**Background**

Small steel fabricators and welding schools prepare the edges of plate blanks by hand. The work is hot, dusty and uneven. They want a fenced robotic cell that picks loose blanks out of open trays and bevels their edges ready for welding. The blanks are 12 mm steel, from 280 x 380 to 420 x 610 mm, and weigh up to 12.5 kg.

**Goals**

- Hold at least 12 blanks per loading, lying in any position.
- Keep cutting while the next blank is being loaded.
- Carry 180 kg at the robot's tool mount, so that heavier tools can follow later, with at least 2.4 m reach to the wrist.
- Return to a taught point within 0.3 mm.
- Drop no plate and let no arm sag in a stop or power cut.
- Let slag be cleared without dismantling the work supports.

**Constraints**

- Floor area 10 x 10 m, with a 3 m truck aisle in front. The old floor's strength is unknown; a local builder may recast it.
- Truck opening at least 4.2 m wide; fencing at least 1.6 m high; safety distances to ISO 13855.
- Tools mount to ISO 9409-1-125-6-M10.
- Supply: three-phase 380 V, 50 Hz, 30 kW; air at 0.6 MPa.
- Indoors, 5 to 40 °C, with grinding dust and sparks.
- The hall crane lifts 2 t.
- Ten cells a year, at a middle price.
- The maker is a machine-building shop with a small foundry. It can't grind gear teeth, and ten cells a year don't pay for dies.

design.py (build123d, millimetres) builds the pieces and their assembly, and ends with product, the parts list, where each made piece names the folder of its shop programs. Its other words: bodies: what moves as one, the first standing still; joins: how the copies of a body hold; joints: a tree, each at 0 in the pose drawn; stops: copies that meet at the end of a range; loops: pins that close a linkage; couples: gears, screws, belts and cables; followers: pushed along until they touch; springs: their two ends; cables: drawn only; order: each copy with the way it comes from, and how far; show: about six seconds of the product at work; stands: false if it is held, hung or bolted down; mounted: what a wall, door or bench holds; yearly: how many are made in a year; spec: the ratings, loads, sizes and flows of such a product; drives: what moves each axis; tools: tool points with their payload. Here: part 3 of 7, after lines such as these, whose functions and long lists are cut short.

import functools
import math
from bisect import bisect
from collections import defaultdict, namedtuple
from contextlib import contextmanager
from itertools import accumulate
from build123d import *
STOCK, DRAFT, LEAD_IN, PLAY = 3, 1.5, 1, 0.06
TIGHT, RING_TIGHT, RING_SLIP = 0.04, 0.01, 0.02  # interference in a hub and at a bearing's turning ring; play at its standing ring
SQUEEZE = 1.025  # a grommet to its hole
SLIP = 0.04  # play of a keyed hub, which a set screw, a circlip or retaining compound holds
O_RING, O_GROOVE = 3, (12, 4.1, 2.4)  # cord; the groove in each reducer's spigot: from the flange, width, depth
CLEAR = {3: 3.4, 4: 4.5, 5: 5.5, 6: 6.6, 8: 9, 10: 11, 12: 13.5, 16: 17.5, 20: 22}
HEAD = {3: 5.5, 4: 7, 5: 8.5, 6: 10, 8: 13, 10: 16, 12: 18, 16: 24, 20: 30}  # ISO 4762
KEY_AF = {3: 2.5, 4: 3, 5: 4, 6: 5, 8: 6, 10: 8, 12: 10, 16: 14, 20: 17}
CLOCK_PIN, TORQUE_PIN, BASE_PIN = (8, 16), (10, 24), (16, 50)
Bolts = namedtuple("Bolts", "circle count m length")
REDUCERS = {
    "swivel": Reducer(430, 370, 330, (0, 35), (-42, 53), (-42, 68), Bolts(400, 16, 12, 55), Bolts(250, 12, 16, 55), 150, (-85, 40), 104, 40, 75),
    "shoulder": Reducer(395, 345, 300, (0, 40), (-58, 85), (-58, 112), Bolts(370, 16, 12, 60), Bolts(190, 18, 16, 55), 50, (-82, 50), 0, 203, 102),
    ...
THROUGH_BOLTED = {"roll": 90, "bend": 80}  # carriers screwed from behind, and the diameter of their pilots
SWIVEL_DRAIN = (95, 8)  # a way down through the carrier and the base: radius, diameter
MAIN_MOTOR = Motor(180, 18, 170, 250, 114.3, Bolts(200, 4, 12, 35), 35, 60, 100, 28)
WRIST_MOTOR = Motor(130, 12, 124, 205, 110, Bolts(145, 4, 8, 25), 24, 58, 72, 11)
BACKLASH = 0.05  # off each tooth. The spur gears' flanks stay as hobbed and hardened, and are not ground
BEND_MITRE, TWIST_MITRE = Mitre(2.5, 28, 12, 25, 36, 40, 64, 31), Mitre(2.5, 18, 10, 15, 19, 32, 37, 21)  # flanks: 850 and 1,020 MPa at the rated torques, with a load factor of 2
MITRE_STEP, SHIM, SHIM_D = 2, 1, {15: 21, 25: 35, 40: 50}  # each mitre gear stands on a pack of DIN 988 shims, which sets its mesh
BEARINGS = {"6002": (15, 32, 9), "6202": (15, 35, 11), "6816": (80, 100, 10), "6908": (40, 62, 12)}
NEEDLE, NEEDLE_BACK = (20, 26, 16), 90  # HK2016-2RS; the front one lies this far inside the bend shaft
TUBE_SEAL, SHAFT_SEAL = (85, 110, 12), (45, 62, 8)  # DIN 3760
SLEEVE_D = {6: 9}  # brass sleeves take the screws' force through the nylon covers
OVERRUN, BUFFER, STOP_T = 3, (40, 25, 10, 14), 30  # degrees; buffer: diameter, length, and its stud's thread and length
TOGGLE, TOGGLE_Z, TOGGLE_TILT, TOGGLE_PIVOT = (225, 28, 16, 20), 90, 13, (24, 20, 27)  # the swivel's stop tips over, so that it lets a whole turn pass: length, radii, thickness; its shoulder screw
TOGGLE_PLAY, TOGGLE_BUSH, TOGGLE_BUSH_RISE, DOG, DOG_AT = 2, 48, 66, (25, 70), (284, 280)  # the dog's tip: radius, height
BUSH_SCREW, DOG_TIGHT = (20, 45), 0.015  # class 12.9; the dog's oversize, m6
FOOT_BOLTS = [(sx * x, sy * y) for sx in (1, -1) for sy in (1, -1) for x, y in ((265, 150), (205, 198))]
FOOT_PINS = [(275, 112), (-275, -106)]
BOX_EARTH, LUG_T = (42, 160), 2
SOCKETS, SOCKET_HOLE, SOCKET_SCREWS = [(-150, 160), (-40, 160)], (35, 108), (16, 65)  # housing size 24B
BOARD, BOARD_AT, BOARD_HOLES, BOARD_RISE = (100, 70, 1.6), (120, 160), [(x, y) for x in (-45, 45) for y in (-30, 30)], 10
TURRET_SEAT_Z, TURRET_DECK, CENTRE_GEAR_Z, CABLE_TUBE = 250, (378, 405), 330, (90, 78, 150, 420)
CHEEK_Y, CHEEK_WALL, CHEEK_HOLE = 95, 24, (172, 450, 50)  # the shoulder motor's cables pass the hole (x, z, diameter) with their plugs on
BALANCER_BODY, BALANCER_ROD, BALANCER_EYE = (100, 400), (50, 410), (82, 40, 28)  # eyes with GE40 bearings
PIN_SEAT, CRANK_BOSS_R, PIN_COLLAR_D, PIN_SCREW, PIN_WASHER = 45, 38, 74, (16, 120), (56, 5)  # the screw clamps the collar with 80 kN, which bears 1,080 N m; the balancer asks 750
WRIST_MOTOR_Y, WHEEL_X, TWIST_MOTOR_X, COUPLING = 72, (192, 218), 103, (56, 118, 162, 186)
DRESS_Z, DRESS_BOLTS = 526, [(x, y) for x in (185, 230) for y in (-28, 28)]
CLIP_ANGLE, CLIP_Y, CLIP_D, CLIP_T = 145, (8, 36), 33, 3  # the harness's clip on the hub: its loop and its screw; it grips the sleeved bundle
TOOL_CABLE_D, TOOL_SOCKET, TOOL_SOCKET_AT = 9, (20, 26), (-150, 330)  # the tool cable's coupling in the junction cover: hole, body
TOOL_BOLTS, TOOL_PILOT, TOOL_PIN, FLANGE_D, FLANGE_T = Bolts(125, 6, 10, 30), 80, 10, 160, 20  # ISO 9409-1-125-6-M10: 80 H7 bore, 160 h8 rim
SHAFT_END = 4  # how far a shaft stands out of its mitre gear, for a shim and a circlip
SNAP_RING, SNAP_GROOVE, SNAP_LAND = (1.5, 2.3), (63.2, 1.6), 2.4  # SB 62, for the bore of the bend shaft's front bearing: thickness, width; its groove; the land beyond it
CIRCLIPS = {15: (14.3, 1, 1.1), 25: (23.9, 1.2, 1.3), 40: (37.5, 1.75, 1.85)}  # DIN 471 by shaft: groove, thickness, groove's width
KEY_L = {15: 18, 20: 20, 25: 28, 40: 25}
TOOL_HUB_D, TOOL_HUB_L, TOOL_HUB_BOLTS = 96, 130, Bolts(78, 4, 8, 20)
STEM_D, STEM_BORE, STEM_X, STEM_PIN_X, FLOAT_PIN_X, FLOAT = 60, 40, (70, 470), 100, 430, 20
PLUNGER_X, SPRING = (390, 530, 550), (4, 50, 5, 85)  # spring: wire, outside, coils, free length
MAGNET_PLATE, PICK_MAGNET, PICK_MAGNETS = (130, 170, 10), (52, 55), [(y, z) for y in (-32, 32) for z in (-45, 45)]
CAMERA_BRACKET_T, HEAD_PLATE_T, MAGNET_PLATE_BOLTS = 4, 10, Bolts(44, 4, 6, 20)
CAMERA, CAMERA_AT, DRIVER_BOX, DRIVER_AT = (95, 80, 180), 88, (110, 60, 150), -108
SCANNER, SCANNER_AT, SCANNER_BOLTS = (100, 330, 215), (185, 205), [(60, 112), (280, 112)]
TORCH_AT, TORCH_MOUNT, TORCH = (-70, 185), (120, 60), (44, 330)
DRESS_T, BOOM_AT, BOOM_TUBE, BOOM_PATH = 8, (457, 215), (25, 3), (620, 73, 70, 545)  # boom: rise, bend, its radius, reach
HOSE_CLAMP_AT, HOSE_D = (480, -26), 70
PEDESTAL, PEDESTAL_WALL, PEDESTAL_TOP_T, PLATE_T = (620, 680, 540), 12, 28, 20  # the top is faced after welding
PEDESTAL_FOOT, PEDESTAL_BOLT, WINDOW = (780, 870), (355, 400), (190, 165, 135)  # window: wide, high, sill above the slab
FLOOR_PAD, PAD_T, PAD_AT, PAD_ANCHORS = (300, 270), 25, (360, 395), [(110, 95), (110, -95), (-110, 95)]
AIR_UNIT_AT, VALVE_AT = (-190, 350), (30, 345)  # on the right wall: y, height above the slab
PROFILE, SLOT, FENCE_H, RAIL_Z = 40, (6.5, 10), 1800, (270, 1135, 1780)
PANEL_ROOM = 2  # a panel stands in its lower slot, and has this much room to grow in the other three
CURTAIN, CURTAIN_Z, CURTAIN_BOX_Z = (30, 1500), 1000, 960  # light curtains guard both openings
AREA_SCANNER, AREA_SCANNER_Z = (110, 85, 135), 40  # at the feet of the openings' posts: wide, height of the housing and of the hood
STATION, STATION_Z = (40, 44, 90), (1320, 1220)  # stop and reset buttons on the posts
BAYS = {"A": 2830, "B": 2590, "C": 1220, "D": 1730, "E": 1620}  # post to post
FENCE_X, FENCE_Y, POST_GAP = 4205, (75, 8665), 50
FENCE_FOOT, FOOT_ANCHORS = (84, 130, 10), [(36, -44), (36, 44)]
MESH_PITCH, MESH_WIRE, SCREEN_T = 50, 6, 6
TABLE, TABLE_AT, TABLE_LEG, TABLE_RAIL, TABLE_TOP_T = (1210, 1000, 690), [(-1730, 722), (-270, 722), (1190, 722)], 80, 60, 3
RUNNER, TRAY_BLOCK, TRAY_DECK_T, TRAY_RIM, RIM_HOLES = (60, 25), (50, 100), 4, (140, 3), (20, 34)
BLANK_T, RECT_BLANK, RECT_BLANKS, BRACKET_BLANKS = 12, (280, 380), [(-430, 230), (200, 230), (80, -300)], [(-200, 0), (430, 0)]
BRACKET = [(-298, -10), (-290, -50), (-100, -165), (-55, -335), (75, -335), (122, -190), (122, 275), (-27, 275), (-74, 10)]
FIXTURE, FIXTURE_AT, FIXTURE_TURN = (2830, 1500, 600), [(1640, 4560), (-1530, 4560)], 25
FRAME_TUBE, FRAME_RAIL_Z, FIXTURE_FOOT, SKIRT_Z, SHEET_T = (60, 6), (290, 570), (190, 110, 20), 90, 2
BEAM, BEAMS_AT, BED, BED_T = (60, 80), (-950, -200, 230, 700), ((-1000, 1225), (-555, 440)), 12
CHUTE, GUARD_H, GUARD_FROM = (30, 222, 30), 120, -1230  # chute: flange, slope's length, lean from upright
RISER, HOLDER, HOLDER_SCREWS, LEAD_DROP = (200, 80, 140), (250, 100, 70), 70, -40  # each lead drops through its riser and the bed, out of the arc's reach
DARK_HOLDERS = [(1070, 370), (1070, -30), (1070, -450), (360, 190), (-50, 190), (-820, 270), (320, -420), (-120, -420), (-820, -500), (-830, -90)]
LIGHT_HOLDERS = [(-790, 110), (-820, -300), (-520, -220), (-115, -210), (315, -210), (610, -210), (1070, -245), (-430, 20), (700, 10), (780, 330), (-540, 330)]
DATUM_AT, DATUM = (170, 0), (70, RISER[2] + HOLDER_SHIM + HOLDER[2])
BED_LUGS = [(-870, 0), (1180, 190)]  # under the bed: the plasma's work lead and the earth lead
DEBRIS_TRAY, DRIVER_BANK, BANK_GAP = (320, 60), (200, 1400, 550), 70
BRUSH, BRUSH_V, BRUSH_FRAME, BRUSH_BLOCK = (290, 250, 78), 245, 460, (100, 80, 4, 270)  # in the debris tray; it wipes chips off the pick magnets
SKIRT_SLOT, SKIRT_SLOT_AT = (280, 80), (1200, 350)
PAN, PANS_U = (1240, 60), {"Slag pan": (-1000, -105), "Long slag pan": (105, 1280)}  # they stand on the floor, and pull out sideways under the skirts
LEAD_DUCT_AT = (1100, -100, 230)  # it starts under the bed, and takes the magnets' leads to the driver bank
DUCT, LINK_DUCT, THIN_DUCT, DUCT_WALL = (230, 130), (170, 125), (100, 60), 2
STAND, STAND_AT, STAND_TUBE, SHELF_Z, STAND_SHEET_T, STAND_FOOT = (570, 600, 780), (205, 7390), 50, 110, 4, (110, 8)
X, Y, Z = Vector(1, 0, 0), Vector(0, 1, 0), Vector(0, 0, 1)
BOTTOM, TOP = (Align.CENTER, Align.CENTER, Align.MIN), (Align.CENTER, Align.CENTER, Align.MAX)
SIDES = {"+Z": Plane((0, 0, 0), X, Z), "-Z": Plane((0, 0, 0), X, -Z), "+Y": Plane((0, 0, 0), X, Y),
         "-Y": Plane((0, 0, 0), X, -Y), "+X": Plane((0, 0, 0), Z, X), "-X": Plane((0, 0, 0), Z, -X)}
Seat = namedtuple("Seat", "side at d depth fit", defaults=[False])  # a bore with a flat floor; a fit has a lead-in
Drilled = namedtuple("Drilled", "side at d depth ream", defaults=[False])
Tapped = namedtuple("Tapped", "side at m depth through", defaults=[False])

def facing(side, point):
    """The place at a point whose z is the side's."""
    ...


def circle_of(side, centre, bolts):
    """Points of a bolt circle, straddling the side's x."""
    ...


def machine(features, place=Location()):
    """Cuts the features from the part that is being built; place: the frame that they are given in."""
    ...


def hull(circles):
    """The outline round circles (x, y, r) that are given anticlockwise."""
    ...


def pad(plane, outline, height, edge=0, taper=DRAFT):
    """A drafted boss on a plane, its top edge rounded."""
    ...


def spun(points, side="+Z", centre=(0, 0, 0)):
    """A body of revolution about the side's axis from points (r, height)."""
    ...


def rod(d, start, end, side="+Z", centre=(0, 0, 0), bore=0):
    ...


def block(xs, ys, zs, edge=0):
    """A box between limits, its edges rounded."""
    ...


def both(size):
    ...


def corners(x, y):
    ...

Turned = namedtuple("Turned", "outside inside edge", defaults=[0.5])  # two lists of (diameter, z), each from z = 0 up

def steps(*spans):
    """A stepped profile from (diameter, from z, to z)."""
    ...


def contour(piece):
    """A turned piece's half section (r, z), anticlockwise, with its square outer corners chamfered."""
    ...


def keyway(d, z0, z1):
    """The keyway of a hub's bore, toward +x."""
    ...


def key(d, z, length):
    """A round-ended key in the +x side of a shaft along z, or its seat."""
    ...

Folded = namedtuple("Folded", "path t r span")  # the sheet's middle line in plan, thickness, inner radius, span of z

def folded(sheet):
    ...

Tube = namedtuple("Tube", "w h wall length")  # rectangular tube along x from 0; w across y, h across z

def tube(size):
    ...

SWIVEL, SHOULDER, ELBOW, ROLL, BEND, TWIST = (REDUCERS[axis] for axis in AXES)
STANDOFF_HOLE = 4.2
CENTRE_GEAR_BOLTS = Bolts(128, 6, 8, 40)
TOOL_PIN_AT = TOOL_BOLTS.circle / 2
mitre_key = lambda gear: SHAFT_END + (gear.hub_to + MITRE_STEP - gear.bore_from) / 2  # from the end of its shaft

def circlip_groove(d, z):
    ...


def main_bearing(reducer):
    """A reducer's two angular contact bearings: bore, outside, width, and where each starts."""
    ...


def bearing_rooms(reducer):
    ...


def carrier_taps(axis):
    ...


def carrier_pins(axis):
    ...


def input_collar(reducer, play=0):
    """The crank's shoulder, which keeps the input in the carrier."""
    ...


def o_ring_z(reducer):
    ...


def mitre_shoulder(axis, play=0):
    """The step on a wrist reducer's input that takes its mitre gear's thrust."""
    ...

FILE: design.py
def make_reducer_carrier(axis):
    r = REDUCERS[axis]
    with BuildPart() as carrier:
        add(rod(r.carrier_d - PLAY, *r.carrier, bore=r.hollow))
        if axis in THROUGH_BOLTED:
            add(rod(THROUGH_BOLTED[axis] - PLAY, r.carrier[1], r.carrier[1] + 5, bore=r.hollow or 46))
            holes = circle_of("-Z", (0, 0, r.carrier[0]), r.carrier_bolts)
            machine([Seat("-Z", holes, HEAD[r.carrier_bolts.m] + 1, r.carrier_bolts.m), Drilled("-Z", holes, CLEAR[r.carrier_bolts.m], 120)])
        if axis in ("bend", "twist"):
            add(mitre_shoulder(axis, 1), mode=Mode.SUBTRACT)
        if axis == "swivel":
            add([rod(TUBE_SEAL[1], r.carrier[1] - TUBE_SEAL[2], r.carrier[1]), rod(SWIVEL_DRAIN[1], *r.carrier, centre=(-SWIVEL_DRAIN[0], 0, 0))], mode=Mode.SUBTRACT)
        if axis == "roll":
            add(rod(SHAFT_SEAL[1], r.carrier[1] + 5 - SHAFT_SEAL[2], r.carrier[1] + 5), mode=Mode.SUBTRACT)
        add([rod(r.input_d + 0.1, r.input[0] - 0.2, r.input[1] + 0.2), input_collar(r, 0.05), *bearing_rooms(r)], mode=Mode.SUBTRACT)
        machine([*carrier_taps(axis), carrier_pins(axis)])
    return carrier.part


CENTRE_GEAR_TAPS = [Tapped("-Z", circle_of("-Z", (0, 0, SWIVEL.input[0]), CENTRE_GEAR_BOLTS), 8, 18, True)]


def make_reducer_input(axis):
    r = REDUCERS[axis]
    with BuildPart() as shaft:
        add([rod(r.input_d, *r.input, bore=r.hollow), input_collar(r)])
        if axis == "swivel":
            machine(CENTRE_GEAR_TAPS)
        elif axis == "roll":
            add(key(r.input_d, r.input[0] + 15, 24))
            add(rod(BEARINGS["6908"][1] + RING_SLIP, r.input[0], r.input[0] + BEARINGS["6908"][2] + 1), mode=Mode.SUBTRACT)  # the ring slides as the forearm warms
        elif axis in ("shoulder", "elbow"):
            add([rod(MAIN_MOTOR.shaft_d, r.input[0], r.input[0] + 54), keyway(MAIN_MOTOR.shaft_d, r.input[0], r.input[0] + 54)], mode=Mode.SUBTRACT)
        else:
            gear, end, way = (BEND_MITRE, r.input[1], -1) if axis == "bend" else (TWIST_MITRE, r.input[0], 1)
            add(mitre_shoulder(axis))
            add(key(r.input_d, end + way * mitre_key(gear), KEY_L[r.input_d]), mode=Mode.SUBTRACT)
            add(circlip_groove(r.input_d, end + way * (SHAFT_END - SHIM) - CIRCLIPS[r.input_d][2] * (way > 0)), mode=Mode.SUBTRACT)
    return shaft.part


def make_reducer_bearing(axis):
    bore, outside, width, starts = main_bearing(REDUCERS[axis])
    return rod(outside, 0.05, width - 0.05, bore=bore + 0.1)


def make_reducer_seal(axis):
    r = REDUCERS[axis]
    return rod(r.carrier_d + 12, r.case[1] - 6, r.case[1], bore=r.carrier_d)


def make_reducer_o_ring(axis):
    r = REDUCERS[axis]
    return Pos(0, 0, o_ring_z(r)) * Solid.make_torus(r.spigot_d / 2 - O_GROOVE[2] + O_RING / 2, O_RING / 2)


def make_lip_seal(shaft, outside, width):
    return spun([(outside / 2 + 0.1, 0), (outside / 2 + 0.1, width), (shaft / 2 + 5, width), (shaft / 2 - 0.4, width - 3), (shaft / 2 + 2, width - 6), (shaft / 2 + 2, 0)])


def motor_spans(motor):
    """Along the motor, behind its flange: the stator's room, the brake's room, and the end of the housing."""
    end = -motor.length + 28
    return (end + 48, -motor.flange_t - 8), (end + 8, end + 38), end


def make_motor_stator(motor):
    stator, brake, end = motor_spans(motor)
    with BuildPart() as housing:
        with BuildSketch():
            RectangleRounded(motor.side, motor.side, 0.16 * motor.side)
        extrude(amount=-motor.flange_t)
        with BuildSketch():
            RegularPolygon(motor.body / 2, 8, major_radius=False, rotation=22.5)
        extrude(amount=end)
        chamfer(housing.faces().sort_by(Axis.Z)[0].edges(), 8)
        Cylinder((motor.pilot - PLAY) / 2, 4, align=BOTTOM)
        add(block((motor.body / 2 - 2, motor.body / 2 + 20), both(56), (end + 14, end + 70), 5))  # keyed power and brake socket
        add([rod(motor.shaft_d + 0.1, end, 4), rod(motor.rotor_d + 2, *stator), rod(motor.rotor_d + 16, *brake), rod(2 * motor.shaft_d + 2.1, stator[1] + 3.95, -1.95)], mode=Mode.SUBTRACT)
        machine([Drilled("+Z", circle_of("+Z", (0, 0, 0), motor.bolts), CLEAR[motor.bolts.m], motor.flange_t)])
    return housing.part


def make_motor_rotor(motor):
    stator, brake, end = motor_spans(motor)
    with BuildPart() as rotor:
        add(rod(motor.shaft_d, end - 10, motor.shaft_l))
        add(rod(motor.rotor_d, stator[0] + 0.2, stator[1] - 0.2))
        add(key(motor.shaft_d, motor.shaft_l - 17, 28))
    return rotor.part


def make_motor_bearing(motor):
    return rod(2 * motor.shaft_d + 2, motor_spans(motor)[0][1] + 4, -2, bore=motor.shaft_d + 0.04)


def make_motor_brake(motor):
    return rod(motor.rotor_d + 16, *motor_spans(motor)[1], bore=motor.shaft_d + 0.4)


def make_motor_encoder(motor):
    end = motor_spans(motor)[2]
    with BuildPart() as encoder:
        add(pad(SIDES["-Z"].offset(-end), hull([(0, 0, 0.25 * motor.side)]), motor.length + end, 6, 3))
        add(rod(18, 0, 0.25 * motor.side + 14, "+X", (0, 0, end - 14)))  # keyed signal socket
        add(rod(motor.shaft_d + 2, end - 12, end), mode=Mode.SUBTRACT)
    return encoder.part


def make_mitre_gear(gear):
    """A stock mitre gear; its cones meet at the origin, and a tooth's middle lies on +x."""
    r, m, bore = gear.module * gear.teeth / 2, gear.module, (gear.bore + SLIP) / 2
    inner, k = 1 - gear.face / (r * math.sqrt(2)), math.sqrt(0.5)
    heel = lambda up, f=1: (f * (r + k * up), f * (r - k * up))
    with BuildPart() as mitre:
        add(spun([(bore, gear.bore_from), (heel(-2.2 * m, inner)[0], gear.bore_from), heel(-2.2 * m, inner), heel(m, inner), heel(m), heel(-3 * m),
                  (gear.hub_d / 2, heel(-3 * m)[1]), (gear.hub_d / 2, gear.hub_to), (gear.step_d / 2, gear.hub_to), (gear.step_d / 2, gear.hub_to + MITRE_STEP), (bore, gear.hub_to + MITRE_STEP)]))
        back_r, angle = r * math.sqrt(2), math.radians(20)  # the teeth are involutes on the back cone
        involute = lambda a: math.tan(a) - a
        half = lambda up: (back_r + up) * ((math.pi * m / 4 + BACKLASH / 2) / back_r - involute(angle) + involute(math.acos(min(back_r * math.cos(angle) / (back_r + up), 1))))
        flank = [(heel(up * m), half(up * m)) for up in (-1.25, -0.6, -0.2, 0.2, 0.6, 1.15)]
        outline = [Vector(radius, side * wide, z) for side in (-1, 1) for (radius, z), wide in flank[::-side]]
        gap = Solid.make_loft([Wire.make_polygon([p * f for p in outline]) for f in (inner - 0.05, 1.05)], ruled=True)
        with PolarLocations(0, gear.teeth, 180 / gear.teeth):
            add(gap, mode=Mode.SUBTRACT)
        add(keyway(gear.bore, gear.bore_from, gear.hub_to + MITRE_STEP), mode=Mode.SUBTRACT)
    return mitre.part


def make_bearing_ring(size, outer):
    bore, outside, width = BEARINGS[size]
    split, lip = (bore + share * (outside - bore) for share in (0.32, 0.68))
    inner = lambda play: spun([(d / 2, z) for d, z in [(bore, width), (bore, 0), *steps((split + play, 0, width / 3 + play / 2), (split - 1.6 + play, width / 3 + play / 2, 2 * width / 3 - play / 2), (split + play, 2 * width / 3 - play / 2, width))]])
    return rod(outside, 0, width, bore=bore + 1) - [inner(0.08), rod(lip, 0, 0.3), rod(lip, width - 0.3, width)] if outer else inner(0)


def make_needle_bearing_cup():
    return spun([(r / 2, z) for r, z in steps((NEEDLE[1], 0, NEEDLE[2]), (NEEDLE[0] + 1, NEEDLE[2], NEEDLE[2] - 1), (NEEDLE[1] - 1, NEEDLE[2] - 1, 1), (NEEDLE[0] + 1, 1, 0))])


def make_needle_bearing_rollers():
    return rod(NEEDLE[1] - 1.04, 1.04, NEEDLE[2] - 1.04, bore=NEEDLE[0] + 0.04)


def make_key(d):
    return key(d, 0, KEY_L[d])


def make_circlip(d):
    groove, t, width = CIRCLIPS[d]
    with BuildPart() as clip:
        add(rod(1.2 * d + 0.5, (width - t) / 2, (width + t) / 2, bore=groove))
        add(block((0, d), both(1.5), (0, width)), mode=Mode.SUBTRACT)
    return clip.part


def make_snap_ring():
    (t, width), (groove, groove_w) = SNAP_RING, SNAP_GROOVE
    with BuildPart() as ring:
        add(rod(groove, (groove_w - t) / 2, (groove_w + t) / 2, bore=groove - 2 * width))
        add(block((0, groove), both(3), (0, groove_w)), mode=Mode.SUBTRACT)
    return ring.part


def make_shim(d):
    return rod(SHIM_D[d], 0, SHIM, bore=d + 0.1)


def make_coupling():
    d, x0, x1, x2 = COUPLING
    with BuildPart() as coupling:
        add(rod(d, x0, x2))
        add([rod(WRIST_MOTOR.shaft_d, x0, x1), keyway(WRIST_MOTOR.shaft_d, x0, x1), rod(NEEDLE[0], x1, x2), keyway(NEEDLE[0], x1, x2)], mode=Mode.SUBTRACT)
        add([rod(d, x, x + 2, bore=d - 12) for x in range(x1 - 17, x1, 4)], mode=Mode.SUBTRACT)  # the bellows take up offset, and the forearm's growth as it warms
    return coupling.part


def balancer_eye():
    return rod(BALANCER_EYE[0], *both(BALANCER_EYE[2]), "+Y", bore=BALANCER_EYE[1])


def make_balancer_cylinder():
    d, length = BALANCER_BODY
    with BuildPart() as cylinder:
        add([balancer_eye(), block((24, 76), both(BALANCER_EYE[2] - 2), both(56))])
        add(spun([(0, 72), (d / 2 - 14, 72), (d / 2, 86), (d / 2, length - 10), (d / 2 - 10, length), (0, length)], "+X"))
        add(rod(BALANCER_ROD[0] + 0.1, 78, length, "+X"), mode=Mode.SUBTRACT)
    return cylinder.part


def make_balancer_rod():
    with BuildPart() as piston:
        add([balancer_eye(), block((-60, -24), both(BALANCER_EYE[2] - 2), both(40)), rod(BALANCER_ROD[0], -BALANCER_ROD[1], -55, "+X")])
    return piston.part


def make_base_socket():
    with BuildPart() as socket:
        add(block(both(45), both(140), (0, 5)))
        add(block(both(43), both(120), (0, 29)))
        add(block(both(SOCKET_HOLE[0] - 3), both(SOCKET_HOLE[1] - 6), (-22, 0)))
        add(block(both(36), both(112), (16, 29)), mode=Mode.SUBTRACT)
        machine([Drilled("+Z", [(x, y, 5) for x, y in corners(*SOCKET_SCREWS)], CLEAR[4], 5)])
    return socket.part


def make_standoff():
    return rod(STANDOFF_HOLE, 0, BOARD_RISE, bore=3)


def make_sleeve(m, length):
    return rod(SLEEVE_D[m] + TIGHT, -length, 0, bore=CLEAR[m])


def grommet(hole, bore, length):
    """Its flange lies on z = 0, and its barrel goes down into the hole."""
    r = SQUEEZE * hole / 2
    return spun([(bore / 2, -length), (r, -length), (r, 0), (hole / 2 + 2.5, 0), (hole / 2 + 2.5, 2), (bore / 2, 2)])


def make_harness_grip():
    return grommet(CABLE_TUBE[1], 56, 16)


def make_cheek_bush():
    return grommet(CHEEK_HOLE[2], 21, 20)


clip_rise = lambda d: d / 2 + CLIP_T + 7


def make_clip(d):
    with BuildPart() as clip:
        add([block((CLIP_Y[0] - 10, CLIP_Y[1] + 10), both(max(d, 16)), (0, CLIP_T)), rod(d + 2 * CLIP_T, CLIP_Y[0] - 10, CLIP_Y[0] + 10, "+X", (0, 0, clip_rise(d)), d),
             block((CLIP_Y[0] - 10, CLIP_Y[0] + 10), both(8), (0, CLIP_T + 6))])
        machine([Drilled("+Z", [(CLIP_Y[1], 0, CLIP_T)], CLEAR[6], CLIP_T)])
    return clip.part


CLIP_NUT = [Tapped("-Z", [(CLIP_Y[1], 0, 0)], 6, 10, True)]


def make_nut_clip():
    with BuildPart() as clip:
        add([make_clip(CLIP_D), rod(12, 0, CLIP_NUT[0].depth, centre=(CLIP_Y[1], 0, 0))])
        machine(CLIP_NUT)
    return clip.part


def make_tool_socket():
    return spun([(r / 2, z) for r, z in [(0, -16), *steps((TOOL_SOCKET[0] + TIGHT, -16, 0), (TOOL_SOCKET[1], 0, 22)), (0, 22)]])


def make_buffer():
    d, length, m, stud = BUFFER
    return spun([(0, -stud), (m / 2, -stud), (m / 2, 0), (d / 2, 0), (d / 2, length - 5), (d / 2 - 5, length), (0, length)])


def make_stop_bush():
    return rod(TOGGLE_BUSH, 0, TOGGLE[3], bore=CLEAR[BUSH_SCREW[0]])


def make_shoulder_screw():
    d, m, length = TOGGLE_PIVOT
    top = TOGGLE[3] + TOGGLE_PLAY + 16
    with BuildPart() as screw:
        add(spun([(r / 2, z) for r, z in [(0, -length), *steps((m, -length, 0), (d, 0, top - 16), (1.5 * d, top - 16, top)), (0, top)]]))
        with BuildSketch(Plane.XY.offset(top)):
            RegularPolygon(d / 4, 6, major_radius=False)
        extrude(amount=-10, mode=Mode.SUBTRACT)
    return screw.part


def make_pin_washer():
    return rod(PIN_WASHER[0], 0, PIN_WASHER[1], bore=CLEAR[PIN_SCREW[0]])


PIN_NUT_H = 14.8


def make_pin_nut():
    m = PIN_SCREW[0]
    with BuildPart() as nut:
        with BuildSketch():
            RegularPolygon(0.75 * m, 6, major_radius=False)
            Circle(m / 2, mode=Mode.SUBTRACT)
        extrude(amount=PIN_NUT_H)
    return nut.part


LUG_REACH, LOCK_WASHER = 34, (15, 8.4, 0.8)


def make_lock_washer():
    return rod(LOCK_WASHER[0], 0, LOCK_WASHER[2], bore=LOCK_WASHER[1])


def make_cable_lug():
    with BuildPart() as lug:
        add([rod(16, 0, LUG_T), block((0, 18), both(11), (0, LUG_T)), rod(10, 16, LUG_REACH, "+X", (0, 0, 5.5))])
        machine([Drilled("+Z", [(0, 0, LUG_T)], 8.4, LUG_T)])
    return lug.part


def make_screw(kind, m, length):
    """kind: Cap (ISO 4762), Button (ISO 7380), Hex (ISO 4017), Sunk (ISO 10642) or Set (ISO 4026)."""
    r, tip = m / 2, [(0, -length), (m / 2 - 0.6, -length), (m / 2, -length + 0.6)]
    head, height = {"Cap": ([(r, 0), (HEAD[m] / 2, 0), (HEAD[m] / 2, m)], m), "Hex": ([(r, 0)], 0), "Set": ([(r, 0)], 0),
                    "Button": ([(r, 0), (1.75 * r + (m == 5) * 0.37, 0), (1.75 * r + (m == 5) * 0.37, 0.1 * m), (1.4 * r, 0.38 * m), (0.8 * r, 0.55 * m)], 0.55 * m),
                    "Sunk": ([(r, -0.62 * m), (1.12 * m, 0)], 0)}[kind]
    with BuildPart() as screw:
        add(spun([*tip, *head, (0, height)]))
        with BuildSketch(Plane.XY.offset(height)):
            RegularPolygon({"Cap": KEY_AF[m], "Set": m / 2, "Hex": {10: 16, 12: 18}.get(m, 1.5 * m)}.get(kind, 0.62 * m) / 2, 6, major_radius=False)
        if kind == "Hex":
            extrude(amount=0.63 * m)
        else:
            extrude(amount=-(0.55 if kind == "Cap" else 0.33) * m, mode=Mode.SUBTRACT)
    return screw.part


def make_dowel(d, length):
    return spun([(0, 0), (0.4 * d, 0), (d / 2, 0.1 * d), (d / 2, length - 0.1 * d), (0.4 * d, length), (0, length)])


def make_diamond_pin(d, length):
    """Its head bears on two narrow lands across y, and is relieved along x."""
    land, relief = d / 8, 0.3 * d
    with BuildPart() as pin:
        add(make_dowel(d - PLAY, length))
        with BuildSketch():
            Polygon((relief, 0), (land, d / 2), (-land, d / 2), (-relief, 0), (-land, -d / 2), (land, -d / 2), align=None)
        extrude(amount=length, mode=Mode.INTERSECT)
        add(spun([(0, 0), (0.4 * d, 0), (d / 2, 0.1 * d), (d / 2, length / 2), (0, length / 2)]))
    return pin.part


def make_spring_pin(d, length):
    with BuildPart() as pin:
        add(make_dowel(d, length))
        Cylinder(0.3 * d, length, align=BOTTOM, mode=Mode.SUBTRACT)
        add(block((0, d), both(0.1 * d), (0, length)), mode=Mode.SUBTRACT)
    return pin.part


# ================================================================ tools
HUB_SPIGOT, HUB_FLANGE_T = 6, 15
TOOL_HUB = Turned(steps((TOOL_PILOT - PLAY, 0, HUB_SPIGOT), (FLANGE_D, HUB_SPIGOT, HUB_SPIGOT + HUB_FLANGE_T), (TOOL_HUB_D, HUB_SPIGOT + HUB_FLANGE_T, HUB_SPIGOT + TOOL_HUB_L)),
                  steps((40, 0, HUB_SPIGOT + STEM_X[0]), (STEM_D + 0.1, HUB_SPIGOT + STEM_X[0], HUB_SPIGOT + TOOL_HUB_L)), 1)
TOOL_HUB_HOLES = [Drilled("-Z", circle_of("-Z", (0, 0, HUB_SPIGOT), TOOL_BOLTS), CLEAR[10], HUB_FLANGE_T), Drilled("-Z", [(TOOL_PIN_AT, 0, HUB_SPIGOT)], TOOL_PIN, HUB_FLANGE_T, True),
                  Tapped("+Z", circle_of("+Z", (0, 0, HUB_SPIGOT + TOOL_HUB_L), TOOL_HUB_BOLTS), 8, 20), Drilled("+X", [(TOOL_HUB_D / 2, 0, HUB_SPIGOT + STEM_PIN_X)], 8, TOOL_HUB_D, True)]
STEM_L, STEM_SLOT = STEM_X[1] - STEM_X[0], 8.2
STEM_HOLES = [Drilled("+X", [(STEM_D / 2, 0, STEM_PIN_X - STEM_X[0])], 8, STEM_D, True)]
PLUNGER_D, PLUNGER_L = STEM_BORE - 0.3, PLUNGER_X[2] - PLUNGER_X[0]
PLUNGER = Turned(steps((PLUNGER_D, 0, PLUNGER_X[1] - PLUNGER_X[0]), (70, PLUNGER_X[1] - PLUNGER_X[0], PLUNGER_L)), steps((0, 0, PLUNGER_L)), 1)
PLUNGER_HOLES = [Tapped("+Z", circle_of("+Z", (0, 0, PLUNGER_L), MAGNET_PLATE_BOLTS), 6, 12), Drilled("+X", [(PLUNGER_D / 2, 0, FLOAT_PIN_X - PLUNGER_X[0])], 8, PLUNGER_D, True)]
on_tool = lambda x, points: [(x, y, z) for y, z in points]


def make_tool_hub():
    with BuildPart() as hub:
        add(spun(contour(TOOL_HUB)))
        machine(TOOL_HUB_HOLES)
    return hub.part


def make_stem():
    with BuildPart() as stem:
        add(rod(STEM_D, 0, STEM_L, bore=STEM_BORE))
        with BuildSketch(SIDES["+X"]):  # the plunger's pin runs in these slots
            with Locations((FLOAT_PIN_X - FLOAT / 2 - STEM_X[0], 0)):
                SlotCenterToCenter(FLOAT, STEM_SLOT)
        extrude(amount=STEM_D, both=True, mode=Mode.SUBTRACT)
        machine(STEM_HOLES)
    return stem.part


def make_plunger():
    with BuildPart() as plunger:
        add(spun(contour(PLUNGER)))
        machine(PLUNGER_HOLES)
    return plunger.part


def make_float_spring():
    with BuildPart() as spring:
        add(rod(SPRING[1], 0, PLUNGER_X[1] - STEM_X[1], bore=SPRING[1] - 2 * SPRING[0]))
    return spring.part


MAGNET_FACE = PLUNGER_X[2] + MAGNET_PLATE[2]
MAGNET_PLATE_HOLES = [Drilled("+X", circle_of("+X", (MAGNET_FACE, 0, 0), MAGNET_PLATE_BOLTS), CLEAR[6], MAGNET_PLATE[2]), Drilled("+X", on_tool(MAGNET_FACE, PICK_MAGNETS), CLEAR[8], MAGNET_PLATE[2])]


def make_magnet_plate():
    with BuildPart() as plate:
        with BuildSketch(Plane.YZ.offset(PLUNGER_X[2])):
            RectangleRounded(*MAGNET_PLATE[:2], 25)
        extrude(amount=MAGNET_PLATE[2])
        machine(MAGNET_PLATE_HOLES)
    return plate.part


PICK_MAGNET_TAPS = [Tapped("-Z", [(0, 0, 0)], 8, 14, True)]


def make_pick_magnet():
    with BuildPart() as magnet:
        add(spun(contour(Turned(steps((PICK_MAGNET[0], 0, PICK_MAGNET[1])), steps((0, 0, PICK_MAGNET[1])), 1))))
        add(rod(40, PICK_MAGNET[1] - 1, PICK_MAGNET[1], bore=24), mode=Mode.SUBTRACT)
        machine(PICK_MAGNET_TAPS)
    return magnet.part


# The camera bracket's own x is the tool's z, its y the tool's x, and it is extruded along the tool's y.
bracket_y = TOOL_HUB_L + CAMERA_BRACKET_T / 2
CAMERA_BRACKET = Folded([(-102, 30), (-102, bracket_y), (102, bracket_y), (102, 30)], CAMERA_BRACKET_T, 5, (-140, 130))
CAMERA_BOLTS, DRIVER_BOLTS = [(CAMERA_AT, z) for z in (-60, 60)], [(DRIVER_AT, z) for z in (-55, 55)]
CAMERA_TAPS = [Tapped("-X", on_tool(TOOL_HUB_L + CAMERA_BRACKET_T, CAMERA_BOLTS), 6, 12, True)]
DRIVER_TAPS = [Tapped("+X", on_tool(TOOL_HUB_L, DRIVER_BOLTS), 6, 12, True)]


def make_camera_bracket():
    face = TOOL_HUB_L + CAMERA_BRACKET_T
    with BuildPart() as bracket:
        add(folded(CAMERA_BRACKET))
        machine([Drilled("+Y", [(0, face, 0)], STEM_D + 2, CAMERA_BRACKET_T), Drilled("+Y", circle_of("+Y", (0, face, 0), TOOL_HUB_BOLTS), CLEAR[8], CAMERA_BRACKET_T),
                 Drilled("+Y", [(z, face, y) for y, z in CAMERA_BOLTS + DRIVER_BOLTS], CLEAR[6], CAMERA_BRACKET_T)])
        with BuildSketch(Plane.YZ):
            with Locations((74, -68), (74, 58)):
                RectangleRounded(52, 100, 12)
        extrude(amount=120, both=True, mode=Mode.SUBTRACT)
    return bracket.part


def make_camera():
    x = TOOL_HUB_L + CAMERA_BRACKET_T
    with BuildPart() as camera:
        add(block((x, x + CAMERA[0]), (CAMERA_AT - CAMERA[1] / 2, CAMERA_AT + CAMERA[1] / 2), both(CAMERA[2]), 8))
        machine([*CAMERA_TAPS, Drilled("+X", [(x + CAMERA[0], CAMERA_AT, z) for z in (-58, 0, 58)], 36, 4)])
    return camera.part


def make_magnet_driver():
    with BuildPart() as driver:
        add(block((TOOL_HUB_L - DRIVER_BOX[0], TOOL_HUB_L), (DRIVER_AT - DRIVER_BOX[1] / 2, DRIVER_AT + DRIVER_BOX[1] / 2), both(DRIVER_BOX[2]), 5))
        machine(DRIVER_TAPS)
    return driver.part


HEAD_PLATE_X = TOOL_HUB_L + HEAD_PLATE_T
TORCH_BOLTS = Bolts(90, 4, 6, 20)
SCANNER_TAPS = [Tapped("-X", on_tool(HEAD_PLATE_X, SCANNER_BOLTS), 8, 14, True)]
TORCH_TAPS = [Tapped("+X", circle_of("+X", (TOOL_HUB_L, *TORCH_AT), TORCH_BOLTS), 6, 14, True)]

HEAD_PLATE_HOLES = [Drilled("+X", circle_of("+X", (HEAD_PLATE_X, 0, 0), TOOL_HUB_BOLTS) + on_tool(HEAD_PLATE_X, SCANNER_BOLTS), CLEAR[8], HEAD_PLATE_T),
                    Drilled("+X", circle_of("+X", (HEAD_PLATE_X, *TORCH_AT), TORCH_BOLTS), CLEAR[6], HEAD_PLATE_T)]


def make_head_plate():
    with BuildPart() as plate:
        with BuildSketch(Plane.YZ.offset(TOOL_HUB_L)) as outline:
            Polygon((-70, -130), (125, -130), (305, 70), (305, 128), (2, 128), (2, 255), (-145, 255), (-145, 60), align=None)
            Polygon((115, -80), (245, 68), (115, 68), align=None, mode=Mode.SUBTRACT)
            fillet(outline.vertices(), 12)
        extrude(amount=HEAD_PLATE_T)
        machine([*HEAD_PLATE_HOLES, Drilled("+X", [(HEAD_PLATE_X, *TORCH_AT)], TORCH[0] + 2, HEAD_PLATE_T)])
    return plate.part


def scanner_body(y0, y1):
    with BuildPart(mode=Mode.PRIVATE) as housing:
        add(block((HEAD_PLATE_X, HEAD_PLATE_X + SCANNER[0]), (y0, y1), (SCANNER_AT[1] - SCANNER[2] / 2, SCANNER_AT[1] + SCANNER[2] / 2)))
        chamfer(housing.edges().filter_by(Axis.Y).group_by(Axis.Z)[-1], 22)
    return housing.part


def make_scanner():
    y0, y1 = SCANNER_AT[0] - SCANNER[1] / 2, SCANNER_AT[0] + SCANNER[1] / 2
    with BuildPart() as scanner:
        add(scanner_body(y0, y1))
        with Locations((0, y0, SCANNER_AT[1] + SCANNER[2] / 2)):
            Box(600, 130, 130, rotation=(45, 0, 0), mode=Mode.SUBTRACT)
        machine(SCANNER_TAPS)
    return scanner.part


def make_scanner_cap():
    y = SCANNER_AT[0] + SCANNER[1] / 2
    with BuildPart() as cap:
        add(scanner_body(y, y + 30))
        chamfer(cap.faces().sort_by(Axis.Y)[-1].edges(), 8)
    return cap.part


def make_torch_mount():
    with BuildPart() as mount:
        add(pad(SIDES["-X"].offset(-TOOL_HUB_L), hull([(TORCH_AT[1], TORCH_AT[0], TORCH_MOUNT[0] / 2)]), TORCH_MOUNT[1], 14, 6))
        add(rod(44, 0, 85, "+Z", (TOOL_HUB_L - 30, *TORCH_AT)))  # the hose's gland
        machine(TORCH_TAPS)
    return mount.part


def make_torch():
    r, length = TORCH[0] / 2, TORCH[1]
    return spun([(0, 0), (r, 0), (r, length - 70), (r - 4, length - 66), (r - 4, length - 30), (5, length), (0, length)], "+X", (TOOL_HUB_L, *TORCH_AT))


CLAMP_BOLTS = [(HOSE_CLAMP_AT[0] + way * 42, HOSE_CLAMP_AT[1]) for way in (1, -1)]
DRESS_TAPS = [Tapped("+Z", [(x, y, DRESS_T) for x, y in CLAMP_BOLTS], 8, DRESS_T, True)]
CLAMP_RISE = 66


def make_dress_plate():
    with BuildPart() as plate:
        with BuildSketch() as outline:
            Polygon((70, -70), (545, -70), (545, 40), (500, 255), (410, 255), (340, 140), (70, 140), align=None)
            fillet(outline.vertices(), 15)
            with Locations(*DRESS_BOLTS):
                Circle(CLEAR[8] / 2, mode=Mode.SUBTRACT)
        extrude(amount=DRESS_T)
        machine(DRESS_TAPS)
    return plate.part


def boom_line():
    rise, turn, radius, reach = BOOM_PATH
    with BuildLine(Plane.XZ, mode=Mode.PRIVATE) as path:
        Line((0, 0), (0, rise))
        arc = JernArc((0, rise), (0, 1), radius, -turn)
        PolarLine(arc @ 1, reach, 90 - turn)
    return path.wire()


def make_boom():
    with BuildPart() as boom:
        with BuildSketch():
            Circle(BOOM_TUBE[0] / 2)
            Circle(BOOM_TUBE[0] / 2 - BOOM_TUBE[1], mode=Mode.SUBTRACT)
        sweep(path=boom_line())
    return boom.part


def make_tube_plug():
    with BuildPart() as plug:
        add([rod(BOOM_TUBE[0], 0, 4, "+X"), rod(BOOM_TUBE[0] - 2 * BOOM_TUBE[1] + TIGHT, -12, 0, "+X")])
    return plug.part


REEL_DROP, REEL_R = 100, 62


def make_spring_reel():
    with BuildPart() as reel:
        add([rod(42, -12, 12, "+X", bore=BOOM_TUBE[0]), block((-6, 6), (-6, 6), (-50, -16))])
        add(spun([(0, -30), (22, -30), (26, -24), (REEL_R - 10, -24), (REEL_R, -14), (REEL_R, 14), (REEL_R - 10, 24), (26, 24), (22, 30), (0, 30)], "+Y", (0, 0, -REEL_DROP)))
    return reel.part


def make_hose_clamp():
    with BuildPart() as clamp:
        add([block(both(110), both(50), (0, 8)), block(both(40), both(44), (8, 24)), rod(HOSE_D + 42, -22, 22, "+X", (0, 0, CLAMP_RISE), HOSE_D + 2)])
        machine([Drilled("+Z", [(x - HOSE_CLAMP_AT[0], 0, 8) for x, y in CLAMP_BOLTS], CLEAR[8], 8)])
    return clamp.part


# ================================================================ pedestal
WALL_Z = (PAD_T + PLATE_T, PEDESTAL[2] - PEDESTAL_TOP_T)
PEDESTAL_TOP_TAPS = [Tapped("+Z", [(y, x, PEDESTAL_TOP_T) for x, y in FOOT_BOLTS], 20, PEDESTAL_TOP_T, True)]

PEDESTAL_PINS = Drilled("+Z", [(y, -x, PEDESTAL_TOP_T) for x, y in FOOT_PINS], BASE_PIN[0], PEDESTAL_TOP_T, True)
PAD_TAPS = [Tapped("+Z", [(PEDESTAL_BOLT[0] - PAD_AT[0], PEDESTAL_BOLT[1] - PAD_AT[1], PAD_T)], 20, PAD_T, True)]
PAD_HOLES = [*PAD_TAPS, Drilled("+Z", [(x, y, PAD_T) for x, y in PAD_ANCHORS], CLEAR[20], PAD_T)]
PEDESTAL_FOOT_HOLES = [Drilled("+Z", [(x, y, PLATE_T) for x, y in corners(*PEDESTAL_BOLT)], CLEAR[20], PLATE_T)]
AIR_BOLTS = [(x + way * 35, z + 42) for x, z in (AIR_UNIT_AT, VALVE_AT) for way in (1, -1)]
PEDESTAL_SIDE_TAPS = [Tapped("+Z", [(x, z, PEDESTAL_WALL) for x, z in AIR_BOLTS], 6, PEDESTAL_WALL, True)]
RIB, RIB_Y, PEDESTAL_OPENING = (140, 260), 250, 220


def flat_plate(size, t, corner, cuts=(), opening=0):
    with BuildPart() as plate:
        with BuildSketch():
            RectangleRounded(*size, corner)
            if opening:
                Circle(opening / 2, mode=Mode.SUBTRACT)
        extrude(amount=t)
        machine(cuts)
    return plate.part


def make_pedestal_top():
    return flat_plate(PEDESTAL[:2], PEDESTAL_TOP_T, 12, [*PEDESTAL_TOP_TAPS, PEDESTAL_PINS], PEDESTAL_OPENING)


def make_pedestal_foot():
    return flat_plate(PEDESTAL_FOOT, PLATE_T, 25, PEDESTAL_FOOT_HOLES, 520)


def make_floor_pad():
    return flat_plate(FLOOR_PAD, PAD_T, 10, PAD_HOLES)


def pedestal_wall(width, cuts=()):
    with BuildPart() as wall:
        with BuildSketch():
            with Locations((0, sum(WALL_Z) / 2)):
                Rectangle(width, WALL_Z[1] - WALL_Z[0])
            with Locations((0, WINDOW[2] + WINDOW[1] / 2)):
                RectangleRounded(*WINDOW[:2], 10, mode=Mode.SUBTRACT)
        extrude(amount=PEDESTAL_WALL)
        machine(cuts)
    return wall.part


WALL_INSET = 4  # room for the weld


def make_pedestal_front():
    return pedestal_wall(PEDESTAL[0] - 2 * WALL_INSET)


def make_pedestal_side():
    return pedestal_wall(PEDESTAL[1] - 2 * (WALL_INSET + PEDESTAL_WALL), PEDESTAL_SIDE_TAPS)


def make_pedestal_rib():
    with BuildPart() as rib:
        with BuildSketch():
            Polygon((0, -20), (0, -RIB[1]), (25, -RIB[1]), (RIB[0], -25), (RIB[0], 0), (20, 0), align=None)
        extrude(amount=PEDESTAL_WALL)
    return rib.part


def wall_bracket():
    with BuildPart(mode=Mode.PRIVATE) as bracket:
        add(block(both(96), (0, 56), (0, 4)))
        machine([Drilled("+Z", [(way * 35, 42, 4) for way in (1, -1)], CLEAR[6], 4)])
    return bracket.part


def make_air_unit():
    with BuildPart() as unit:
        add([wall_bracket(), block(both(124), (-28, 24), (3, 66), 5)])
        for x in (-32, 32):
            add([rod(46, -135, -20, "+Y", (x, 0, 36)), rod(14, -150, -130, "+Y", (x, 0, 36))])
        add([rod(36, 20, 78, "+Y", (0, 0, 46)), rod(42, 60, 84, "+Z", (-32, 0, 0))])
    return unit.part


def make_air_valve():
    with BuildPart() as valve:
        add([wall_bracket(), block(both(110), (-4, 28), (3, 40), 3), rod(24, 50, 92, "+X", (0, 12, 22))])
    return valve.part


# ================================================================ fence
POST_L, POST_SCREW, FOOT_SCREW, PROFILE_BORE = FENCE_H - FENCE_FOOT[2], 8, 12, 6.8
POST_HOLES = [Drilled("+X", [(PROFILE / 2, 0, z - FENCE_FOOT[2]) for z in RAIL_Z], CLEAR[POST_SCREW], PROFILE), Tapped("-Z", [(0, 0, 0)], FOOT_SCREW, 34)]
rail_taps = lambda bay: [Tapped(side, [(0, 0, z)], POST_SCREW, 25, True) for side, z in (("-Z", 0), ("+Z", BAYS[bay] - PROFILE))]
FENCE_FOOT_X, SINK_D = (POST_GAP / 2 - 1, FENCE_FOOT[0] - POST_GAP / 2 + 1), 2.24 * FOOT_SCREW


def profile_section():
    """A 40 x 40 slotted aluminium profile"""
    with BuildSketch(mode=Mode.PRIVATE) as outline:
        Rectangle(PROFILE, PROFILE)
        with PolarLocations(PROFILE / 2, 4):
            Rectangle(2 * SLOT[1], SLOT[0], mode=Mode.SUBTRACT)
        Circle(PROFILE_BORE / 2, mode=Mode.SUBTRACT)
        with Locations(*corners(11.5, 11.5)):
            Rectangle(11, 11, mode=Mode.SUBTRACT)
    return outline.sketch


def profile_bar(length, cuts):
    with BuildPart() as bar:
        extrude(profile_section(), length)
        machine(cuts)
    return bar.part


def make_fence_post():
    return profile_bar(POST_L, POST_HOLES)


def fence_rail(bay):
    return profile_bar(BAYS[bay] - PROFILE, rail_taps(bay))


def panel_size(bay, low, high):
    return BAYS[bay] - PROFILE + 2 * (SLOT[1] - PANEL_ROOM), high - low - PROFILE + 2 * SLOT[1] - PANEL_ROOM


def fence_screen(bay):
    with BuildPart() as screen:
        Box(*panel_size(bay, *RAIL_Z[1:]), SCREEN_T, align=BOTTOM)
    return screen.part


def make_mesh(bay):
    w, h = panel_size(bay, *RAIL_Z[:2])
    across, up = (int((size - 2 * SLOT[1]) // MESH_PITCH) for size in (w, h))
    gap = Wire.make_rect(MESH_PITCH - MESH_WIRE, MESH_PITCH - MESH_WIRE)
    return Solid.extrude(Face(Wire.make_rect(w, h), [gap.moved(at) for at in GridLocations(MESH_PITCH, MESH_PITCH, across, up).local_locations]), Z * SCREEN_T)


def make_fence_foot():
    with BuildPart() as foot:
        with BuildSketch():
            with Locations(((FENCE_FOOT_X[1] - FENCE_FOOT_X[0]) / 2, 0)):
                RectangleRounded(*FENCE_FOOT[:2], 6)
            with Locations(*FOOT_ANCHORS):
                Circle(CLEAR[10] / 2, mode=Mode.SUBTRACT)
        extrude(amount=FENCE_FOOT[2])
        with Locations(facing("-Z", (0, 0, 0))):
            CounterSinkHole(CLEAR[FOOT_SCREW] / 2, SINK_D / 2, counter_sink_angle=90)
    return foot.part


def make_curtain_box():
    with BuildPart() as box:
        add([block((-95, -40), (-170, -PROFILE / 2 - 1), both(56), 5), block((-50, 12), (-PROFILE / 2 - 8, -PROFILE / 2), both(50)), block(both(SLOT[0]), (-PROFILE / 2 - 2, -12), both(40))])
    return box.part


def slot_tongue(z0, z1):
    """In the slot on a post's +x side."""
    return block((12, PROFILE / 2), both(SLOT[0]), (z0, z1))


def make_area_scanner():
    side, height, top = AREA_SCANNER
    with BuildPart() as scanner:
        add([block((PROFILE / 2, PROFILE / 2 + side), both(side), (0, height), 8), slot_tongue(12, height - 12)])
        add(spun([(0, height), (side / 2 - 16, height), (side / 2 - 6, top - 8), (side / 2 - 6, top), (0, top)], centre=((PROFILE + side) / 2, 0, 0)))
    return scanner.part


def make_station():
    width, depth, height = STATION
    with BuildPart() as station:
        add([block((PROFILE / 2, PROFILE / 2 + depth), both(width), both(height), 4), slot_tongue(*both(height - 20))])
    return station.part


def make_reset_button():
    with BuildPart() as button:
        add([make_station(), rod(24, PROFILE / 2, PROFILE / 2 + STATION[1] + 8, "+X")])
    return button.part


CURTAIN_SCREWS = [(CURTAIN[0] / 2, (PROFILE + CURTAIN[0]) / 2, z) for z in both(CURTAIN[1] - 90)]


def make_curtain_bar():
    side, length = CURTAIN
    with BuildPart() as bar:
        add([block(both(side), (PROFILE / 2, PROFILE / 2 + side), both(length)), *[block(both(SLOT[0]), (12, PROFILE / 2), (z - 20, z + 20)) for z in both(length - 300)]])
        add(block((side / 2 - 2, side), (PROFILE / 2 + 7, PROFILE / 2 + side - 7), both(length - 120)), mode=Mode.SUBTRACT)  # its window
        machine([Drilled("+X", CURTAIN_SCREWS, CLEAR[5], side)])
    return bar.part


# ================================================================ tables, trays and blanks
TUBES = {
    "Table leg": Tube(TABLE_LEG, TABLE_LEG, 3, TABLE[2]),
    "Table long rail": Tube(TABLE_RAIL, TABLE_RAIL, 3, TABLE[0] - 2 * TABLE_LEG),
    "Table short rail": Tube(TABLE_RAIL, TABLE_RAIL, 3, TABLE[1] - 2 * TABLE_LEG),
    "Tray runner": Tube(*RUNNER, 2, TABLE[0] - 2 * TRAY_RIM[1]),
    "Tray block": Tube(TRAY_BLOCK[0], TRAY_BLOCK[0], 3, TRAY_BLOCK[1]),
    "Fixture leg": Tube(FRAME_TUBE[0], *FRAME_TUBE, FIXTURE[2] - FIXTURE_FOOT[2]),
    "Fixture long rail": Tube(FRAME_TUBE[0], *FRAME_TUBE, (FIXTURE[0] - 2 * SHEET_T - 3 * FRAME_TUBE[0]) / 2),
    "Fixture end rail": Tube(FRAME_TUBE[0], *FRAME_TUBE, FIXTURE[1] - 2 * SHEET_T - 2 * FRAME_TUBE[0]),
    "Fixture beam": Tube(*BEAM, 4, FIXTURE[1] - 2 * SHEET_T - 10),
    "Holder riser": Tube(RISER[1], RISER[2], 5, RISER[0]),
    "Duct foot": Tube(RISER[1], RISER[2], 5, LINK_DUCT[0] - 10),
    "Lead duct": Tube(*THIN_DUCT, DUCT_WALL, FIXTURE[0] / 2 + BANK_GAP - 2 - LEAD_DUCT_AT[0]),
    "Brush block": Tube(*BRUSH_BLOCK),
    "Stand leg": Tube(STAND_TUBE, STAND_TUBE, 3, STAND[2] - STAND_FOOT[1]),
    "Stand long rail": Tube(STAND_TUBE, STAND_TUBE, 3, STAND[1] - 2 * STAND_TUBE),
    "Stand short rail": Tube(STAND_TUBE, STAND_TUBE, 3, STAND[0] - 2 * STAND_TUBE),
}
SKIRT_SCREWS = (-560, 0, 560)
TUBE_HOLES = {name: [Tapped("+Y", [(TUBES[name].length / 2 + x, FRAME_TUBE[0] / 2, 0) for x in SKIRT_SCREWS], 6, FRAME_TUBE[1], True)] for name in ("Fixture long rail", "Fixture end rail")}
TUBE_HOLES["Holder riser"] = [Drilled(side, [(RISER[0] / 2 + u, 0, z) for u in spots], d, 5) for side, z in (("+Z", RISER[2] / 2), ("-Z", -RISER[2] / 2))
                              for spots, d in ((both(2 * HOLDER_SCREWS), CLEAR[10]), ([LEAD_DROP], 22))]


def cut_tube(name):
    with BuildPart() as length:
        add(tube(TUBES[name]))
        machine(TUBE_HOLES.get(name, ()))
    return length.part


def make_table_top():
    return flat_plate(TABLE[:2], TABLE_TOP_T, 5)


TRAY = (TABLE[0] - 2 * TRAY_RIM[1], TABLE[1] - 2 * TRAY_RIM[1])


def make_tray_deck():
    with BuildPart() as deck:
        Box(*TRAY, TRAY_DECK_T, align=BOTTOM)
    return deck.part


def tray_rim(length):
    size, pitch = RIM_HOLES
    with BuildPart() as rim:
        with BuildSketch():
            Rectangle(length, TRAY_RIM[0])
            with GridLocations(pitch, pitch, int(length // pitch) - 1, 3):
                Rectangle(size, size, mode=Mode.SUBTRACT)
        extrude(amount=TRAY_RIM[1])
    return rim.part


def make_tray_long_rim():
    return tray_rim(TABLE[0])


def make_tray_short_rim():
    return tray_rim(TRAY[1])


def make_plain_blank():
    return flat_plate(RECT_BLANK, BLANK_T, 6)


def make_bracket_blank():
    with BuildPart() as blank:
        with BuildSketch() as outline:
            Polygon(*BRACKET, align=None)
            fillet(outline.vertices().group_by(Axis.Y)[0], 70)
            with Locations((0, -253)):
                Circle(30, mode=Mode.SUBTRACT)
        extrude(amount=BLANK_T)
    return blank.part


# ================================================================ fixtures
LEG_U, LEG_V = (size / 2 - SHEET_T - FRAME_TUBE[0] / 2 for size in FIXTURE[:2])
BEAM_Z = FRAME_RAIL_Z[0] + FRAME_TUBE[0] / 2
BED_Z = BEAM_Z + BEAM[1]
FIXTURE_ANCHORS = [(-70, 0), (70, 0)]
HOLDERS = DARK_HOLDERS + LIGHT_HOLDERS
BED_TAPS = [Tapped("+Z", [(u + way * HOLDER_SCREWS, v, BED_T) for u, v in HOLDERS for way in (1, -1)], 10, BED_T, True), Tapped("+Z", [(u, v, BED_T) for u, v in BED_LUGS], 8, BED_T, True)]
BED_WINDOW, BED_WINDOWS = (220, 130), [(-250, 340), (170, 350), (-430, -420), (620, -430)]  # no lead runs under them
LEAD_HOLES = [(u + LEAD_DROP, v) for u, v in HOLDERS]
lean = math.radians(CHUTE[2])
chute_x, on_rail = -FRAME_TUBE[0] / 2 - 3, SHEET_T / 2  # these sections start from the middle of a top rail's upper face, x outward
CHUTE_PATH = [(chute_x + CHUTE[0], on_rail), (chute_x, on_rail), (chute_x - CHUTE[1] * math.sin(lean), on_rail - CHUTE[1] * math.cos(lean))]
GUARD_PATH = [(2, on_rail), (FRAME_TUBE[0] / 2 + on_rail, on_rail), (FRAME_TUBE[0] / 2 + on_rail, GUARD_H)]
SIDE_GUARD_L = (LEG_U + FRAME_TUBE[0] / 2 - GUARD_FROM) / 3
SIDE_CHUTE = Folded(CHUTE_PATH, SHEET_T, 2, both(LEG_U - FRAME_TUBE[0] / 2 - 3))
END_CHUTE = Folded(CHUTE_PATH, SHEET_T, 2, both(2 * (LEG_V + chute_x) - 8))
SIDE_GUARD, END_GUARD = Folded(GUARD_PATH, SHEET_T, 2, both(SIDE_GUARD_L - 1)), Folded(GUARD_PATH, SHEET_T, 2, both(2 * LEG_V))
pan_x = PAN[0] / 2 - on_rail
SLAG_PANS = {name: Folded([(-pan_x, PAN[1]), (-pan_x, on_rail), (pan_x, on_rail), (pan_x, PAN[1])], SHEET_T, 2, both(u1 - u0 - 2 * SHEET_T)) for name, (u0, u1) in PANS_U.items()}
tray_x = DEBRIS_TRAY[0] / 2
DEBRIS = Folded([(-tray_x, DEBRIS_TRAY[1]), (-tray_x, on_rail), (tray_x, on_rail), (tray_x, DEBRIS_TRAY[1])], SHEET_T, 2, both(2 * LEG_V + 40))


def make_fixture_foot():
    return flat_plate(FIXTURE_FOOT[:2], FIXTURE_FOOT[2], 12, FIXTURE_FOOT_HOLES)


FIXTURE_FOOT_HOLES = [Drilled("+Z", [(x, y, FIXTURE_FOOT[2]) for x, y in FIXTURE_ANCHORS], CLEAR[12], FIXTURE_FOOT[2])]


def make_fixture_bed():
    with BuildPart() as bed:
        with BuildSketch():
            with Locations((sum(BED[0]) / 2, sum(BED[1]) / 2)):
                RectangleRounded(BED[0][1] - BED[0][0], BED[1][1] - BED[1][0], 20)
            with Locations(*BED_WINDOWS):  # slag falls through these
                RectangleRounded(*BED_WINDOW, 25, mode=Mode.SUBTRACT)
            with Locations(DATUM_AT, *LEAD_HOLES):
                Circle(CLEAR[12] / 2, mode=Mode.SUBTRACT)
        extrude(amount=BED_T)
        machine(BED_TAPS)
    return bed.part


def skirt(u0, u1, middle, slot=None, slot_at=None):
    with BuildPart() as panel:
        with BuildSketch():
            with Locations(((u0 + u1) / 2, (SKIRT_Z + FIXTURE[2]) / 2)):
                Rectangle(u1 - u0, FIXTURE[2] - SKIRT_Z)
            with Locations(*[(middle + u, z) for u in SKIRT_SCREWS for z in FRAME_RAIL_Z]):
                Circle(4, mode=Mode.SUBTRACT)
            if slot:
                with Locations(slot_at):
                    RectangleRounded(*slot, 4, mode=Mode.SUBTRACT)
        extrude(amount=SHEET_T)
    return panel.part


def make_side_skirt():
    return skirt(2, FIXTURE[0] / 2, LEG_U / 2)


def make_far_skirt():
    return skirt(2, FIXTURE[0] / 2, LEG_U / 2, SKIRT_SLOT, SKIRT_SLOT_AT)


def make_end_skirt():
    return skirt(*both(FIXTURE[1] - 2 * SHEET_T - 2), 0, [size + 4 for size in THIN_DUCT], LEAD_DUCT_AT[1:])


def make_side_chute():
    with BuildPart() as chute:
        add(folded(SIDE_CHUTE))
    return chute.part


def make_end_chute():
    slope = Plane((*CHUTE_PATH[1], 0), Vector(CHUTE_PATH[2]) - Vector(CHUTE_PATH[1]), (math.cos(lean), -math.sin(lean), 0))
    half, narrowing = END_CHUTE.span[1], CHUTE[1] * math.sin(lean)
    with BuildPart() as chute:
        add(folded(END_CHUTE))
        with BuildSketch(slope):  # mitred to the side chutes
            for way in (1, -1):
                Polygon(*[(4, way * half), (CHUTE[1] + 1, way * (half - narrowing)), (CHUTE[1] + 1, way * half)][::way], align=None)
        extrude(amount=SHEET_T, both=True, mode=Mode.SUBTRACT)
    return chute.part


def make_side_guard():
    with BuildPart() as guard:
        add(folded(SIDE_GUARD))
    return guard.part
